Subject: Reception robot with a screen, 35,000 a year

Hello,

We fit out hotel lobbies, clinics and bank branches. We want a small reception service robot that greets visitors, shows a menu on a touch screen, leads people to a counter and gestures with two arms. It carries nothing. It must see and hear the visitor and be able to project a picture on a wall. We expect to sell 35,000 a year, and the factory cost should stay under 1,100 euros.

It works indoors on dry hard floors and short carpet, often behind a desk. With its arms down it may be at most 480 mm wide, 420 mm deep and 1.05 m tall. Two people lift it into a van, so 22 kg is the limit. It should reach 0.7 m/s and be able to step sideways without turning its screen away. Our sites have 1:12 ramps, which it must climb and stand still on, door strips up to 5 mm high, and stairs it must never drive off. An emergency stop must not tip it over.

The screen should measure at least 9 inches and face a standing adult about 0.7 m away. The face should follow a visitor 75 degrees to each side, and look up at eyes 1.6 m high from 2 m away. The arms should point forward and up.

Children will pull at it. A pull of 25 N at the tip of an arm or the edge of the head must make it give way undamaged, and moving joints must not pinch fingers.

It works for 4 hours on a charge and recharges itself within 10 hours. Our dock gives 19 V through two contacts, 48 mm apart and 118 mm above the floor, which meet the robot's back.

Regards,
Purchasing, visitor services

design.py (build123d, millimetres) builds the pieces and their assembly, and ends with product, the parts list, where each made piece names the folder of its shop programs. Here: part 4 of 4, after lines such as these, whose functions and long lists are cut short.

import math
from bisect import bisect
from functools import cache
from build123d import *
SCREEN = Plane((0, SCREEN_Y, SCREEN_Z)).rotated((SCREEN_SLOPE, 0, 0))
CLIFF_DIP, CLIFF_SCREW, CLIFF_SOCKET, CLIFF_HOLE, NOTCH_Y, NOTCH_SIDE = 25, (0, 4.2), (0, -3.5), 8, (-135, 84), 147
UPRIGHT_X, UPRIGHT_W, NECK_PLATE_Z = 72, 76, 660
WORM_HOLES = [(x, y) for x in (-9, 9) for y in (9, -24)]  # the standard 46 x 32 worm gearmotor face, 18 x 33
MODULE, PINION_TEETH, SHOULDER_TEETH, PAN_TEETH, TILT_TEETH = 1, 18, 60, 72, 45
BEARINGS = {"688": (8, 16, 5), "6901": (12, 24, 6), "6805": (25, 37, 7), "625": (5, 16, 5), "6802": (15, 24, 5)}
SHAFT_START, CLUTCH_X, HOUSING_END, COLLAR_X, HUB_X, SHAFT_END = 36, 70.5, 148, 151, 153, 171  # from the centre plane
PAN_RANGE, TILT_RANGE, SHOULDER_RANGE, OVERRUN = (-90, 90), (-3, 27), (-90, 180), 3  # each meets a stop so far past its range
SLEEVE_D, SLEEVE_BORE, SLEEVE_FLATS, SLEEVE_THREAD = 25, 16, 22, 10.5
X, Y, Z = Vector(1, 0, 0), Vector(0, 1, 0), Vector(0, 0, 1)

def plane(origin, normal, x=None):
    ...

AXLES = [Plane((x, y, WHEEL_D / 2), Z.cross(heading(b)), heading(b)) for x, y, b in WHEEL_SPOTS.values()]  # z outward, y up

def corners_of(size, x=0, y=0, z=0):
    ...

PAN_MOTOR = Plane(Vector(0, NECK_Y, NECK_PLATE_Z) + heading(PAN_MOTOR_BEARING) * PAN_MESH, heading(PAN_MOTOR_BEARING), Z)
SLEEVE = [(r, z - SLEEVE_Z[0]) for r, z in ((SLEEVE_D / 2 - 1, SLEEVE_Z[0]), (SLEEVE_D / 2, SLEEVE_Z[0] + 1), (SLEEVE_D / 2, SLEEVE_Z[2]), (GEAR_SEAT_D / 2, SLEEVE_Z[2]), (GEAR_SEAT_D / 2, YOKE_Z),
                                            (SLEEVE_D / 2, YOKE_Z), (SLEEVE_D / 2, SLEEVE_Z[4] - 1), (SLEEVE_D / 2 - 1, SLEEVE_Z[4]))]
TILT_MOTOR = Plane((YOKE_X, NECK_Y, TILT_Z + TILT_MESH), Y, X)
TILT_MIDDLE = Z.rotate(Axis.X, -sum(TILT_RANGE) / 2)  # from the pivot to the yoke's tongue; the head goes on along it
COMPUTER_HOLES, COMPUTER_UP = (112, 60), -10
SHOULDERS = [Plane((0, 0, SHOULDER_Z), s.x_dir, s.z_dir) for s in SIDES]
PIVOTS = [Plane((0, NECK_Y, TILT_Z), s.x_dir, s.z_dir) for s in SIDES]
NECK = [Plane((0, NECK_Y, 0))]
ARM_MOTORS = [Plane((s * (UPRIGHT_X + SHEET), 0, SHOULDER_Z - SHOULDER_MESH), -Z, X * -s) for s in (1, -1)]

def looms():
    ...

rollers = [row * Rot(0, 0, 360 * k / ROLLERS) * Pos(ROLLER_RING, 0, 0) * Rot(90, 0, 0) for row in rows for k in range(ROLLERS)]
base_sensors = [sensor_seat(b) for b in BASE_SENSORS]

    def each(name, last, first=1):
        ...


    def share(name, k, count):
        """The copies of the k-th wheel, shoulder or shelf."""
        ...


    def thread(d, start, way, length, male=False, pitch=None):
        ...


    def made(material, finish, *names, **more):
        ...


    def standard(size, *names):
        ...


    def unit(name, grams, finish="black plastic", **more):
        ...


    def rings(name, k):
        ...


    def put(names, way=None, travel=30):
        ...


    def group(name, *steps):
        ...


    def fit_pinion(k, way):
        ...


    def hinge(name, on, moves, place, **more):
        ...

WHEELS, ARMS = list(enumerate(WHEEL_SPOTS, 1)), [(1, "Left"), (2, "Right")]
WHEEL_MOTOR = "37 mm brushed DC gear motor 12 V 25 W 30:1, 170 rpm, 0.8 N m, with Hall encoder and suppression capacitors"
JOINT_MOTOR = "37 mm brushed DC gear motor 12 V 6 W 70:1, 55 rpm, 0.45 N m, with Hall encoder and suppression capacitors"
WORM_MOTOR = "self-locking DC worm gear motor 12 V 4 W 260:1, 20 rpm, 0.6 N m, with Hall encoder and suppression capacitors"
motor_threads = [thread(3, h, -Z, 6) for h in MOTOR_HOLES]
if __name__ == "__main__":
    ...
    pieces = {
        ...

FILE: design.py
        **made("aluminium 6061-T6", "aluminium", "Neck sleeve", threads=[thread(SLEEVE_D, (0, 0, z), way, SLEEVE_THREAD, True, 1.5) for z, way in ((0, Z), (SLEEVE[-1][1], -Z))]),
        **made("FR4", "green plastic", "Motor board", "Power board", "Audio board", "Head board"),
        # The screws of the drives and the nuts on shafts and sleeve go in with thread-locking compound, which is not listed as a join
        **standard("ISO7045 M3x6", "Wheel motor screw", "Sensor screw", "Board screw", "Clip screw", "Housing screw", "Joint motor screw", "Home screw", "Neck housing screw",
                   "Tilt motor screw", "Optics screw", "Head module screw", "Head frame screw", "Computer screw", "Pan sensor screw"),
        **standard("ISO7045 M4x8", "Foot screw", "Shelf screw", "Neck plate screw", "Rear screw", "Seam screw", "Pan screw"), **standard("INSERT M4x6", "Seam insert"),
        **standard("ISO7045 M3x10", "Cliff sensor screw"), **standard("ISO7045 M4x10", "Block screw"), **standard("ISO7045 M4x12", "Bracket screw"),
        **standard("ISO7045 M3x20", "Hub screw"), **standard("ISO7045 M3x25", "Seat screw"), **standard("ISO4762 M4x8", "Stay screw", "Strap screw"),
        **standard("TAPPING 2.9x9.5", "Flipper module screw", "Microphone screw", "Front module screw", "Speaker screw", "Rear module screw", "Contact screw"),
        **standard("TAPPING 2.9x13", "Flipper screw", "Flange screw"), **standard("TAPPING 3.5x13", "Front screw"), **standard("TAPPING 4.2x13", "Deck screw"),
        **standard("ISO4026 M4x5", "Set screw", "Flipper set screw"), **standard("ISO4026 M3x4", "Pinion set screw"), **standard("ISO4762 M3x40", "Wheel bolt"), **standard("ISO10511 M3", "Wheel nut"), **standard("ISO7040 M5", "Pivot nut"),
        **standard("STUD M5x22", "Pivot stud"),  # self-clinching: its ribbed head is pressed flush into the yoke's inner face, and the nut draws it tighter; the head is not drawn
        **standard("ISO4035 M10x1", "Clutch nut"),
        "Drive pin": unit("ISO 8752 slotted spring pin 3 x 20, 3.4 across when free", 0.7, "steel", material="spring steel"),
        "Wheel wave washer": unit("wave spring washer 12.2 x 17 x 0.3, free height 2.2", 0.3, "steel", material="spring steel"),
        "Pan wave spring": unit("crest-to-crest wave spring for a 30 mm shaft, free height 9.1, 40 N/mm", 4, "steel", material="spring steel"),
        **standard("STANDOFF M3x8", "Board standoff"), **standard("STANDOFF M3x16", "Home standoff"),
        **{f"{n} bearing {ring} ring": {"bought": f"BEARING {size}"} for n, size in zip(("Wheel", "Shoulder", "Neck", "Tilt", "Axle"), BEARINGS) for ring in ("outer", "inner")},
        "Locknut": unit("KM5 locknut M25x1.5", 25, "steel", material="steel", threads=[thread(SLEEVE_D, (0, 0, 0), Z, 7, pitch=1.5)]),
        "Clutch lining": unit("friction washer 40 x 24 x 1", 2, "#6b5136 plastic"), **dict.fromkeys(("Tilt lining", "Pan lining"), unit("friction washer 40 x 30.2 x 1", 1, "#6b5136 plastic")),  # rubber-bonded cork, friction 0.4
        "Roller pin": unit("hardened dowel pin 3 x 48, 58 HRC", 2.7, "steel", material="bearing steel 100Cr6"), "Tilt washer": unit("ISO 7093 wide washer M3", 0.4, "steel", material="steel"),
        "Grommet": unit("rubber grommet for a 22 mm hole", 2, "black rubber", material="rubber"),
        "Loom clip": unit("nylon wire saddle 22 x 16", 2, "white plastic", material="PA6"),
        "Wheel motor": unit(WHEEL_MOTOR, 340, "steel", threads=motor_threads), "Wheel motor shaft": unit(WHEEL_MOTOR, 6, "steel"),
        "Joint motor": unit(JOINT_MOTOR, 200, "steel", threads=motor_threads), "Joint motor shaft": unit(JOINT_MOTOR, 6, "steel"),
        "Tilt motor": unit(WORM_MOTOR, 165, "steel", threads=[thread(3, h, -Z, 6) for h in WORM_HOLES]), "Tilt motor shaft": unit(WORM_MOTOR, 5, "steel"),
        "Battery": unit("lithium-ion battery pack 14.8 V 20 Ah, 4S8P 18650, with protection board and thermistor", 1700, "#2a5db0 plastic"),
        "Screen": unit("10.1 inch capacitive touchscreen display with cover glass, 3 W", 380, "#23272c plastic", threads=[thread(3, v, Z, 6) for v in corners_of(COMPUTER_HOLES, 0, COMPUTER_UP, -4)]),
        "Computer": unit("Android computer module 5 V 8 W with heat sink, Wi-Fi, Bluetooth and ZigBee", 160, "aluminium"),
        "Chest camera": unit("USB camera module 5 V, 9 mm barrel", 4),
        "Obstacle sensor": unit("infrared obstacle sensor module 5 V, I2C with address jumpers", 4), "Flipper sensor": unit("side-looking infrared obstacle sensor module 5 V, I2C with address jumpers", 4),
        "Range sensor": unit("infrared range sensor module 5 V, I2C", 5), "Dock sensor": unit("infrared docking beacon receiver and range sensor module 5 V, I2C", 8),
        "Presence sensor": unit("PIR presence sensor module 5 V with Fresnel lens, I2C", 8, "#a9adb0 plastic"),
        "Infrared receiver bar": unit("six-way infrared receiver module 5 V, I2C", 14),
        "Gyroscope and compass": unit("gyroscope and compass module 5 V, I2C", 5, "green plastic"),
        "Touch pad": unit("capacitive touch sensor module 5 V, I2C with address jumpers", 5, "copper"),
        "Head touch foil": unit("self-adhesive seven-zone capacitive touch sensor foil 5 V, I2C", 5, "copper"),
        **{f"{side} touch foil": unit("self-adhesive capacitive touch sensor foil 5 V, I2C", 1, "copper") for _, side in ARMS},
        "Tilt sensor": unit("magnetic absolute angle sensor module 5 V, 12 bit, I2C", 3, "green plastic"), "Tilt magnet": unit("diametrically magnetised NdFeB magnet 6 x 3", 0.6, "nickel"),
        "Home sensor": unit("reflective optical home sensor 5 V", 3), "Pan sensor": unit("reflective optical home sensor module 5 V, I2C", 2),
        "Cliff sensor": unit("time-of-flight cliff sensor module 5 V in a slanted housing, I2C with address jumpers", 9, threads=[thread(3, CLIFF_SCREW, -Z, 8)]),
        "Woofer": unit("boxed woofer loudspeaker 4 ohm 3 W", 380), "Tweeter": unit("boxed tweeter loudspeaker 8 ohm 2 W", 60),
        "Flipper light": unit("RGB LED strip module 5 V 0.5 W, I2C", 6, "white plastic"), "Ear lamp": unit("RGB LED strip module 5 V 0.3 W, I2C with address jumper", 3, "white plastic"),
        "Base lamp": unit("addressable RGB LED ring 5 V 1.5 W", 25, "white plastic"),
        "Face display": unit("4.3 inch serial TFT display module 5 V 1 W, UART, with its own graphics controller and 16 MB of flash", 65), "White lamp": unit("white LED lamp 5 V 0.5 W with lens", 8, "#d8d8d0 plastic"),
        "Camera": unit("USB camera module 8 MP 5 V", 10), "Wide camera": unit("USB camera module 1 MP 140 degrees 5 V", 10),
        "Depth sensor": unit("structured-light depth camera module, USB 5 V 2 W", 70),
        "Projector": unit("laser projector module 1920 x 720, 5 V 4 W, with heat sink", 110, "dark grey paint"),
        "Power button": unit("momentary push button switch 12 mm, normally closed, on a bracket", 8, "#c8c8c8 plastic"), "USB hub": unit("four-port USB hub module 5 V", 10, "green plastic"),
        "Microphone array": unit("seven-microphone array, USB 5 V", 22, "green plastic"),
    }

    bodies, joints, joins, couples, drives, order = {"base": ["Base plate-1"]}, [], [], [], [], [put("Base plate-1"), put("Grommet-1", Z)]

    for (k, side), axle in zip(WHEELS, AXLES):
        wheel, out, plates = f"{side} wheel", axle.z_dir, share("Wheel plate", k, 4)
        bodies[wheel] = [*(f"{n}-{k}" for n in ("Wheel axle", "Wheel motor shaft", "Set screw", "Drive pin", "Wheel wave washer", "Wheel bearing inner ring", "Axle bearing inner ring")),
                         *plates, *share("Roller pin", k, 8), *share("Wheel bolt", k, 4), *share("Wheel nut", k, 4)]
        joints.append(hinge(wheel, "base", wheel, axle))
        drives.append({"joint": wheel, "by": [f"Wheel motor-{k}", f"Wheel motor shaft-{k}"], "rated": 0.8, "peak": 2.2, "speed": 930})
        numbers = range(8 * k - 7, 8 * k + 1)
        for n in numbers:
            bodies[f"roller {n}"], way = [f"Omni roller-{n}", f"Roller bush-{n}"], Plane(rollers[n - 1]).z_dir
            joints.append(hinge(f"roller {n}", wheel, f"roller {n}", rollers[n - 1]))
            joins.append([f"Omni roller-{n}", f"Roller bush-{n}", "overmould"])
            order.append(group(f"roller {n}", put(f"Roller bush-{n}"), put(f"Omni roller-{n}", way, 60), put(f"Roller pin-{n}", way, 60)))  # the rubber is cured on its bush, not slid on
        joins += [[f"Drive pin-{k}", f"Wheel axle-{k}", "press"], *([ring, f"{seat}-{k}", "press"] for n in ("Wheel", "Axle") for ring, seat in zip(rings(n, k), ("Bearing block", "Wheel axle")))]
        order += [
            group(wheel, put(plates[0]), *(put(f"@roller {n}", out) for n in numbers[:4]), put(plates[1], out, 60),
                  put(plates[2], out, 60), *(put(f"@roller {n}", out) for n in numbers[4:]), put(plates[3], out, 60), put(share("Wheel bolt", k, 4), out, 50), put(share("Wheel nut", k, 4), -out)),
            group(f"{side} motor", put(f"Motor bracket-{k}"), put([f"Wheel motor-{k}", f"Wheel motor shaft-{k}"], -out, 50), put(share("Wheel motor screw", k, 3), out)),
            group(f"{side} axle", put(f"Wheel axle-{k}"), put(f"Wheel wave washer-{k}", out, 60)),
            group(f"{side} drive", put(f"Bearing block-{k}"), {"put": rings("Wheel", k), "path": [list(out * -10), [0, 0, -40]]}, put(f"@{wheel}", -Z, 90), put(f"@{side} axle", -out, 70), put(rings("Axle", k), -out),
                  put(f"Drive pin-{k}", Z, 70), put(f"@{side} motor", -out), put(f"Set screw-{k}", -Z, 60), put(share("Bracket screw", k, 2), -out, 90)),
            put(f"@{side} drive", -Z, 60), put(share("Block screw", k, 2), -Z, 60)]

    joins += [[f"Sensor hood-{k}", f"Obstacle sensor-{k}", "press"] for k in range(1, 11)]
    order += [put(each("Obstacle sensor", 10), Z), put(each("Sensor screw", 10), Z), *(put(f"Sensor hood-{k}", s.y_dir) for k, s in enumerate(base_sensors, 1)),
              put(each("Cliff sensor", 6), -Z, 60), put(each("Cliff sensor screw", 6), Z), put("Battery pad-1", Z), put("Battery strap-1", Z), put(each("Strap screw", 2), Z)]

    for (k, side), shoulder in zip(ARMS, SHOULDERS):
        out, arm, pinion = shoulder.z_dir, f"{side.lower()} flipper", f"{side.lower()} shoulder motor"
        joint, shell, (near, far) = f"{side.lower()} shoulder", f"{side} flipper shell-1", (2 * k - 1, 2 * k)
        # The gear takes the flipper along by friction only, and slips under a hand
        bodies[arm] = [shell, f"{side} flipper cover-1", f"{side} flipper tip-1", f"{side} touch foil-1",
                       *(f"{n}-{k}" for n in ("Shoulder shaft", "Shoulder spacer", "Shoulder gear", "Clutch spring", "Home flag", "Clutch nut", "Flipper hub", "Flipper set screw", "Flipper light")),
                       *(c for n in ("Shoulder bearing inner ring", "Clutch plate", "Clutch lining", "Flipper window", "Flipper sensor") for c in share(n, k, 2)),
                       *share("Flipper module screw", k, 3), *share("Flipper screw", k, 3), *share("Flange screw", k, 4)]
        bodies[pinion] = [f"Joint motor shaft-{k}", f"Pinion-{k}", f"Pinion set screw-{k}"]
        joints += [hinge(joint, "base", arm, plane(shoulder.offset(HOUSING_END).origin, -X), range=SHOULDER_RANGE), hinge(pinion, "base", pinion, plane(ARM_MOTORS[k - 1].origin, -X))]
        couples.append({"follows": pinion, "drive": joint, "ratio": -SHOULDER_TEETH / PINION_TEETH, "between": [f"Pinion-{k}", f"Shoulder gear-{k}"]})
        drives.append({"joint": joint, "by": [f"Joint motor-{k}", f"Joint motor shaft-{k}"], "rated": 1.3, "peak": 2, "speed": 90})
        joins += [[f"{side} flipper tip-1", shell, "glue"], [f"{side} touch foil-1", f"{side} flipper tip-1", "glue"], *([n, shell, "glue"] for n in share("Flipper window", k, 2)),
                  *([n, f"Upright-{k}", "press"] for n in share("Home standoff", k, 2)),
                  *([f"Clutch lining-{n}", f"Clutch plate-{n}", "glue"] for n in (near, far)), *([f"Shoulder bearing outer ring-{n}", f"Shoulder housing-{k}", "press"] for n in (near, far))]
        order += [
            group(f"{side} tip", put(f"{side} flipper tip-1"), put(f"{side} touch foil-1", -out)),
            group(arm, put(shell), put(f"Flipper hub-{k}", out, 70), put(share("Flange screw", k, 4), out, 70), put(share("Flipper window", k, 2), out),
                  put([*share("Flipper sensor", k, 2), f"Flipper light-{k}"], out), put(share("Flipper module screw", k, 3), out),
                  put(f"@{side} tip", out), put(f"{side} flipper cover-1", out), put(share("Flipper screw", k, 3), -out, 40)),
            group(f"{side} housing", put(f"Shoulder housing-{k}"), put(rings("Shoulder", near), -out), put(rings("Shoulder", far), out)),
            *(group(f"clutch plate {n}", put(f"Clutch plate-{n}"), put(f"Clutch lining-{n}", way)) for n, way in ((near, -out), (far, out))),
            # Each shoulder is built on the bench with its shaft upright, and its slip is tried there. The nut has three turns before it meets the spring.
            group(f"{side} upright", put(f"Upright-{k}"), put(share("Home standoff", k, 2), out), put(f"@{side} housing", out), put(share("Housing screw", k, 4), out),
                  put([f"Joint motor-{k}", f"Joint motor shaft-{k}"], out, 50), put(share("Joint motor screw", k, 3), -out), *fit_pinion(k, -out),
                  put(f"Home sensor-{k}", -out), put(share("Home screw", k, 2), -out),
                  *(put(share(n, 2 * k - rear, 2), Y if rear else -Y) for rear in (1, 0) for n in ("Loom clip", "Clip screw")), put(f"Shoulder shaft-{k}", out, 130),
                  *(put(n, -out, 45) for n in (f"Shoulder spacer-{k}", f"@clutch plate {near}", f"Shoulder gear-{k}", f"@clutch plate {far}", f"Clutch spring-{k}", f"Home flag-{k}", f"Clutch nut-{k}"))),
            put(f"@{side} upright", Z), put(share("Foot screw", k, 2), Z)]

    for k, boards in ((1, ["Motor board-1", "Power board-1"]), (2, ["Motor board-2", "Audio board-1"])):
        joins += [[n, f"Shelf-{k}", "press"] for n in share("Board standoff", k, 8)]
        order += [group(f"shelf {k}", put(f"Shelf-{k}"), put(share("Board standoff", k, 8), -Z), put(boards, Z), put(share("Board screw", k, 8), Z)),
                  put(f"@shelf {k}", -Y, 140), put(share("Shelf screw", 2 * k - 1, 2), X), put(share("Shelf screw", 2 * k, 2), -X)]

    on_chassis = ["Wide camera-1", "USB hub-1", "Depth sensor-1", "Projector-1", "Head board-1"]
    ear_panels = {side: [f"{side} ear light-1", f"{side} ear grille-1"] for _, side in ARMS}
    bodies |= {
        "neck": ["Neck sleeve-1", "Neck spacer-1", "Pan gear-1", "Neck cover-1", "Neck collar-1", "Yoke-1", "Tilt motor-1", "Tilt magnet-1", *each("Tilt motor screw", 4), "Pan stop plate-1", "Pan wave spring-1",
                 *(c for n in ("Pan lining", "Pan clutch plate", "Neck bearing inner ring", "Locknut", "Pivot spacer", "Tilt bearing inner ring", "Pivot stud", "Pivot nut") for c in each(n, 2))],
        # The tilt gear takes the head along by friction only, and slips under a hand
        "head": ["Head chassis-1", "Tilt hub-1", "Tilt gear-1", "Tilt lining-1", "Tilt seat-1", "Tilt sensor-1", *on_chassis, "Face display-1", "White lamp-1", "Camera-1", "Power button-1",
                 *(c for n in ("Tilt bearing outer ring", "Seat screw", "Tilt spring", "Tilt washer", "Hub screw") for c in each(n, 2)), *each("Spring sleeve", 4), "Head touch foil-1", "Microphone gasket-1",
                 *each("Ear lamp", 2), *each("Optics screw", 6), *each("Head module screw", 6), *each("Board standoff", 20, 17), *each("Board screw", 20, 17), "Left head frame-1", "Right head frame-1",
                 *each("Head frame screw", 4), "Head top-1", "Microphone array-1", *each("Microphone screw", 2), "Crown panel-1", "Visor-1", "Sensor window-1", *ear_panels["Left"], *ear_panels["Right"]],
        "pan motor": ["Joint motor shaft-3", "Pinion-3", "Pinion set screw-3"], "tilt motor": ["Tilt motor shaft-1", "Pinion-4", "Pinion set screw-4"]}
    joints += [hinge("head pan", "base", "neck", NECK[0].offset(NECK_PLATE_Z), range=PAN_RANGE), hinge("head tilt", "neck", "head", PIVOTS[1], range=TILT_RANGE),
               hinge("pan motor", "base", "pan motor", PAN_MOTOR), hinge("tilt motor", "neck", "tilt motor", plane(TILT_MOTOR.origin, -X))]
    couples += [{"follows": "pan motor", "drive": "head pan", "ratio": -PAN_TEETH / PINION_TEETH, "between": ["Pinion-3", "Pan gear-1"]},
                {"follows": "tilt motor", "drive": "head tilt", "ratio": -TILT_TEETH / PINION_TEETH, "between": ["Pinion-4", "Tilt gear-1"]}]
    drives += [{"joint": "head pan", "by": ["Joint motor-3", "Joint motor shaft-3"], "rated": 1, "peak": 2, "speed": 75},
               {"joint": "head tilt", "by": ["Tilt motor-1", "Tilt motor shaft-1"], "rated": 1.2, "peak": 1.8, "speed": 45}]
    joins += [["Pan lining-1", "Pan stop plate-1", "glue"], ["Pan lining-2", "Pan clutch plate-1", "glue"], *([n, "Front shell-1", "press"] for n in each("Seam insert", 6)),
              *([n, "Neck housing-1", "press"] for n in each("Neck bearing outer ring", 2)), ["Tilt bearing outer ring-1", "Tilt hub-1", "press"], ["Tilt bearing outer ring-2", "Tilt seat-1", "press"],
              *([n, "Head chassis-1", "press"] for n in each("Board standoff", 20, 17)), *([n, "Yoke-1", "press"] for n in each("Pivot stud", 2)), ["Tilt magnet-1", "Pivot stud-2", "glue"],
              *([n, f"{side} head frame-1", "snap"] for _, side in ARMS for n in ("Head top-1", "Crown panel-1", "Visor-1", *ear_panels[side])),
              # Windows, display and screen lie on double-sided tape, not glue
              *([n, "Front shell-1", "glue"] for n in ("Skirt band-1", "Belly window-1", "Chest window-1")), ["Sensor window-1", "Visor-1", "glue"], ["Face display-1", "Head chassis-1", "glue"],
              ["Screen-1", "Shoulder deck-1", "glue"], ["Chest camera-1", "Shoulder deck-1", "glue"], ["Neck collar-1", "Neck cover-1", "glue"],
              ["Light ring-1", "Base pan-1", "glue"], ["Base lamp-1", "Light ring-1", "glue"], ["Battery pad-1", "Base plate-1", "glue"],
              *([f"Screen pad-{k}", f"Deck stay-{k}", "glue"] for k in (1, 2)), *([n, "Head top-1", "glue"] for n in ("Head touch foil-1", "Microphone gasket-1"))]
    order += [
        group("pan drive", put("Neck plate-1"), put("Neck housing-1", Z, 40), put(each("Neck housing screw", 4), Z), put(rings("Neck", 2), Z), put("Neck spacer-1", -Z, 40), put(rings("Neck", 1), -Z),
              put("Pan sensor-1", Z), put("Pan sensor screw-1", Z), put(["Joint motor-3", "Joint motor shaft-3"], -Z), put(share("Joint motor screw", 3, 3), Z), *fit_pinion(3, Z)),
        put("@pan drive", Z, 80), put(each("Neck plate screw", 4), Z),
        group("front", put("Front shell-1"), put(each("Seam insert", 6), Y, 80), put(["Skirt band-1", "Belly window-1", "Chest window-1"], -Y, 60),
              put(["Presence sensor-1", "Range sensor-1", "Infrared receiver bar-1", "Woofer-1", *each("Tweeter", 2), *each("Touch pad", 2)], Y), put(each("Front module screw", 8) + each("Speaker screw", 6), Y)),
        put("@front", -Y, 220), put(each("Front screw", 4), Y),
        *(group(f"stay {k}", put(f"Deck stay-{k}"), put(f"Screen pad-{k}", SCREEN.z_dir)) for k in (1, 2)),
        group("deck", put("Shoulder deck-1"), put("Screen-1", -SCREEN.z_dir, 14), put("Chest camera-1", -SCREEN.z_dir), put("Computer-1", -SCREEN.z_dir), put(each("Computer screw", 4), -SCREEN.z_dir),
              put("@stay 1", -Z), put("@stay 2", -Z), put(each("Deck screw", 6, 5), -Z)),
        put("@deck", Z, 160), *({"put": [n], "path": [[0, 0, -45], [0, 160, 0]]} for n in each("Deck screw", 4)),
        put(each("Stay screw", 4), Y, 200),
        group("neck", put("Neck cover-1"), put("Neck collar-1", -Z, 40)), group("yoke", put("Yoke-1"), put("Pivot stud-1", -X, 24), put("Pivot stud-2", X, 24)),
        group("lower pan plate", put("Pan stop plate-1"), put("Pan lining-1", Z)), group("upper pan plate", put("Pan clutch plate-1"), put("Pan lining-2", -Z)),
        group("pivot 1", put("Tilt hub-1"), put(rings("Tilt", 1), X)), group("pivot 2", put("Tilt seat-1"), put(rings("Tilt", 2), -X)),
        group("head chassis", put("Head chassis-1"), put(each("Board standoff", 20, 17), -Z), put(on_chassis, Z), put(each("Optics screw", 6) + each("Board screw", 20, 17), Z),
              put(["White lamp-1", "Camera-1"], -Z), put(each("Head module screw", 2), -Z), put("Ear lamp-1", X), put("Head module screw-3", X), put("Ear lamp-2", -X), put("Head module screw-4", -X),
              put("Power button-1", Y), put(each("Head module screw", 6, 5), Y), put("Face display-1", -Y)),
        group("head top", put("Head top-1"), put(["Head touch foil-1", "Microphone gasket-1"], -Z), put("Microphone array-1", -Z), put(each("Microphone screw", 2), -Z)),
        # Head, neck and pan clutch are built and tried on the bench. One nut, reached with the rear shell off, holds the unit in its bearings.
        group("head unit", put("Neck sleeve-1"), *(put(n, Z, 45) for n in ("@lower pan plate", "Pan gear-1", "@upper pan plate", "Pan wave spring-1", "Pan clutch plate-2", "@neck")),
              put("@yoke", Z, 110), put("Locknut-2", Z, 170),
              {"put": ["Tilt motor-1", "Tilt motor shaft-1"], "path": [[-17, 0, 0], [0, 0, 110]]}, put(each("Tilt motor screw", 4), X), *fit_pinion(4, X),
              *(step for k, way in ((1, X), (2, -X)) for step in (put(f"Pivot spacer-{k}", way), {"put": [f"@pivot {k}"], "path": [list(way * 18), [0, 0, 70]]}, put(f"Pivot nut-{k}", way))),
              *({"put": [n], "path": [[16, 0, 0], [0, 0, 70]]} for n in ("Tilt lining-1", "Tilt gear-1")), put("Tilt magnet-1", -X),
              put("@head chassis", TILT_MIDDLE, 100), put(each("Spring sleeve", 4, 3), -X), put("Tilt sensor-1", -X, 12), put(each("Seat screw", 2), -X),
              *(put(each(n, 2), X) for n in ("Spring sleeve", "Tilt spring", "Tilt washer", "Hub screw")),
              *(step for (k, side), way in zip(ARMS, (X, -X)) for step in (put(f"{side} head frame-1", way, 100), put(share("Head frame screw", k, 2), way), *(put(n, way) for n in ear_panels[side]))),
              put("Crown panel-1", Z, 60), put("@head top", Vector(0, 0.6, 0.8), 80), put("Visor-1", -Y, 60), put("Sensor window-1", -Y)),
        put("@head unit", Z, 130), {"put": ["Locknut-1"], "path": [[0, 0, -12], [-16, 12, 0], [0, 160, 0]]},
        {"put": ["Battery-1"], "path": [[0, 40, 0], [0, 0, 20], [0, 260, 0]]}, put("Battery strap-2", Y, 200), put(each("Strap screw", 4, 3), Z, 150),

        group("rear", put("Rear shell-1"), put(["Presence sensor-2", "Gyroscope and compass-1", "Dock sensor-1", *each("Touch pad", 4, 3)], -Y), put(each("Rear module screw", 8), -Y), put(each("Charging contact", 2), Y), put(each("Contact screw", 2), Y)),
        put("@rear", Y, 160), put(each("Rear screw", 6), Y, 70), put(each("Seam screw", 6), Y, 150),
        put("@left flipper", X, 60), put("@right flipper", -X, 60), put(each("Flipper set screw", 2), Y, 40),
        group("pan", put("Base pan-1"), put("Light ring-1", Z, 60), put("Base lamp-1", Z, 60)), put("@pan", -Z, 90), put(each("Pan screw", 6), -Z, 70)]

    # Rails
    #   Battery, 14.8 V 20 Ah, 24 A at peak: XT60 plug, 4 mm2, 25 A fuse, and the shunt of the gauge that the power board's controller reads.
    #   VM, 14.8 V, switched, rising in 7 ms: the motors alone, always from the battery. Lower motor board 17 A at peak, 6.3 A rated (15 A fuse, XT30, 1.5 mm2),
    #     upper one 2.1 A (5 A, VH to XT30, 0.75 mm2), head board 1.4 A (3 A, XH, AWG 22), braking resistor 2.4 A for a second (2.5 A).
    #   SYS, 3.4 A from the battery or 2.8 A from the dock: all else. Computer and power board (3 A), and V_ON.
    #   V_ON, switched from SYS together with the computer's 5 V: audio board 1 A (2 A, XH, AWG 22),
    #     and V_AUX for the motor boards' and the head board's logic, 1.4 A (3 A, AWG 22).
    #   Dock, 19 V, 5.4 A at most through the two contacts (VH, 0.75 mm2, 8 A fuse): SYS, and the charger, which gives 2.7 A to 16.6 V
    #     only while the pack's thermistor reads 0 to 45 C. The controller sees the dock and the state of the charge, and can stop it.
    #   5 V, 3 A: a converter on each board; the power board's feeds computer and screen. 3.3 V, 0.1 A: at each controller.
    #   The RS-485 bus runs in the supply cables, from the computer to the four controllers; the power board biases it.
    # Power board: on its I2C plug the rear shell (dock sensor, compass, presence, touch), by a loop that lets the shell stand off while it is plugged.
    # Lower motor board: a DRV8874 (5.6 A peak; VH, 0.5 mm2) and an encoder input (PH, AWG 28) for each wheel motor, through the grommet;
    #   ten obstacle and six cliff sensors in two chains and the infrared receivers on its I2C plugs; the base lamp on line 1, plugged at the lamp before the pan is lifted on.
    # Upper motor board: both shoulder motors and the pan motor likewise, held to 0.7 A by the controller; the home sensors on lines 1 and 2;
    #   on its I2C plugs each flipper (light, two sensors, touch foil), the pan sensor and the front shell (presence, range, touch).
    #   Each I2C plug of a motor board is a channel of its own behind a multiplexer; like sensors in one chain differ by their jumpers.
    # Head board: the tilt motor (DRV8871, 1.4 A) and its encoder, the tilt sensor, touch foil, ear lamps, white lamp, and 5 V for projector and USB hub;
    #   the face display holds its animations itself, and is told over a UART which one to play.
    # Computer: screen, chest camera, line out to the audio board (woofer, tweeters); through the neck HDMI to the projector and USB to the hub
    #   (cameras, depth sensor, microphones).
    # A press on the power button, or a break in its line, clears a latch that opens the VM switch without any program. That cuts every drive and lays the braking resistor
    #   across the wheel motors' bridges, until the stop is released on the screen. A long press starts the computer, or has it shut down before its 5 V and V_ON go off. There are no fans.
    # Under 0.35 m/s after a stop, and whenever power is off, relays short the motors: on a 1:12 ramp the robot then creeps at 0.1 m/s. It has no holding brake.
    # The wheels' current is held to a thrust of 1.2 N a kg, slope included, as the resistor's is; a wheel would lift at 1.7.
    # The front cliff sensors see the floor 140 ahead of the wheels, and a skew edge at 130, which allows 0.4 m/s; 0.7 m/s needs floor that the depth camera has seen. Backward and on slopes: 0.3 m/s. Sideways or slanting: 0.2 m/s.
    # The tilt sensor reads the head's own angle, and the pan sensor and the shoulders' home sensors give the zero again after a clutch has slipped.
    # Finished leads pass their bores: a flipper's is fed through the shaft from inside, and its JST SH plug (5 x 2.8) meets the flipper's own as that goes on;
    #   the neck's have micro-HDMI and micro-USB plugs, and the XH goes first, lengthwise. They unplug under the neck, where the supply cable has a coupler.
    # The cores of a cable are drawn as one or two, and cable ties are left out
    cables = looms()

    product = {
        "name": "Sanbot Elf reception service robot",
        "yearly": 35000,
        "pieces": pieces, "bodies": bodies, "joins": joins, "joints": joints, "couples": couples, "drives": drives, "cables": cables, "order": order,
        "rolls": {"along": [0, -1, 0], "wheels": [[f"{side} wheel", *share("Omni roller", k, 8)] for k, side in WHEELS]},
        "show": [{"move": {"roll": 300}, "seconds": 1.5},
                 {"move": {"head pan": 50, "head tilt": 22, "left shoulder": 140}, "seconds": 1.6},
                 {"move": {"left shoulder": 105}, "seconds": 0.5}, {"move": {"left shoulder": 140}, "seconds": 0.5},
                 {"move": {"head pan": -50, "head tilt": 8, "left shoulder": 0, "right shoulder": 90}, "seconds": 1.6},
                 {"move": {"head pan": 0, "head tilt": 0, "right shoulder": 0, "roll": 0}, "seconds": 1.5}],
        "spec": {"size": [456, 356, 910], "grams": 19000, "volts": 14.8, "watts": 60, "run_hours": 4},
    }
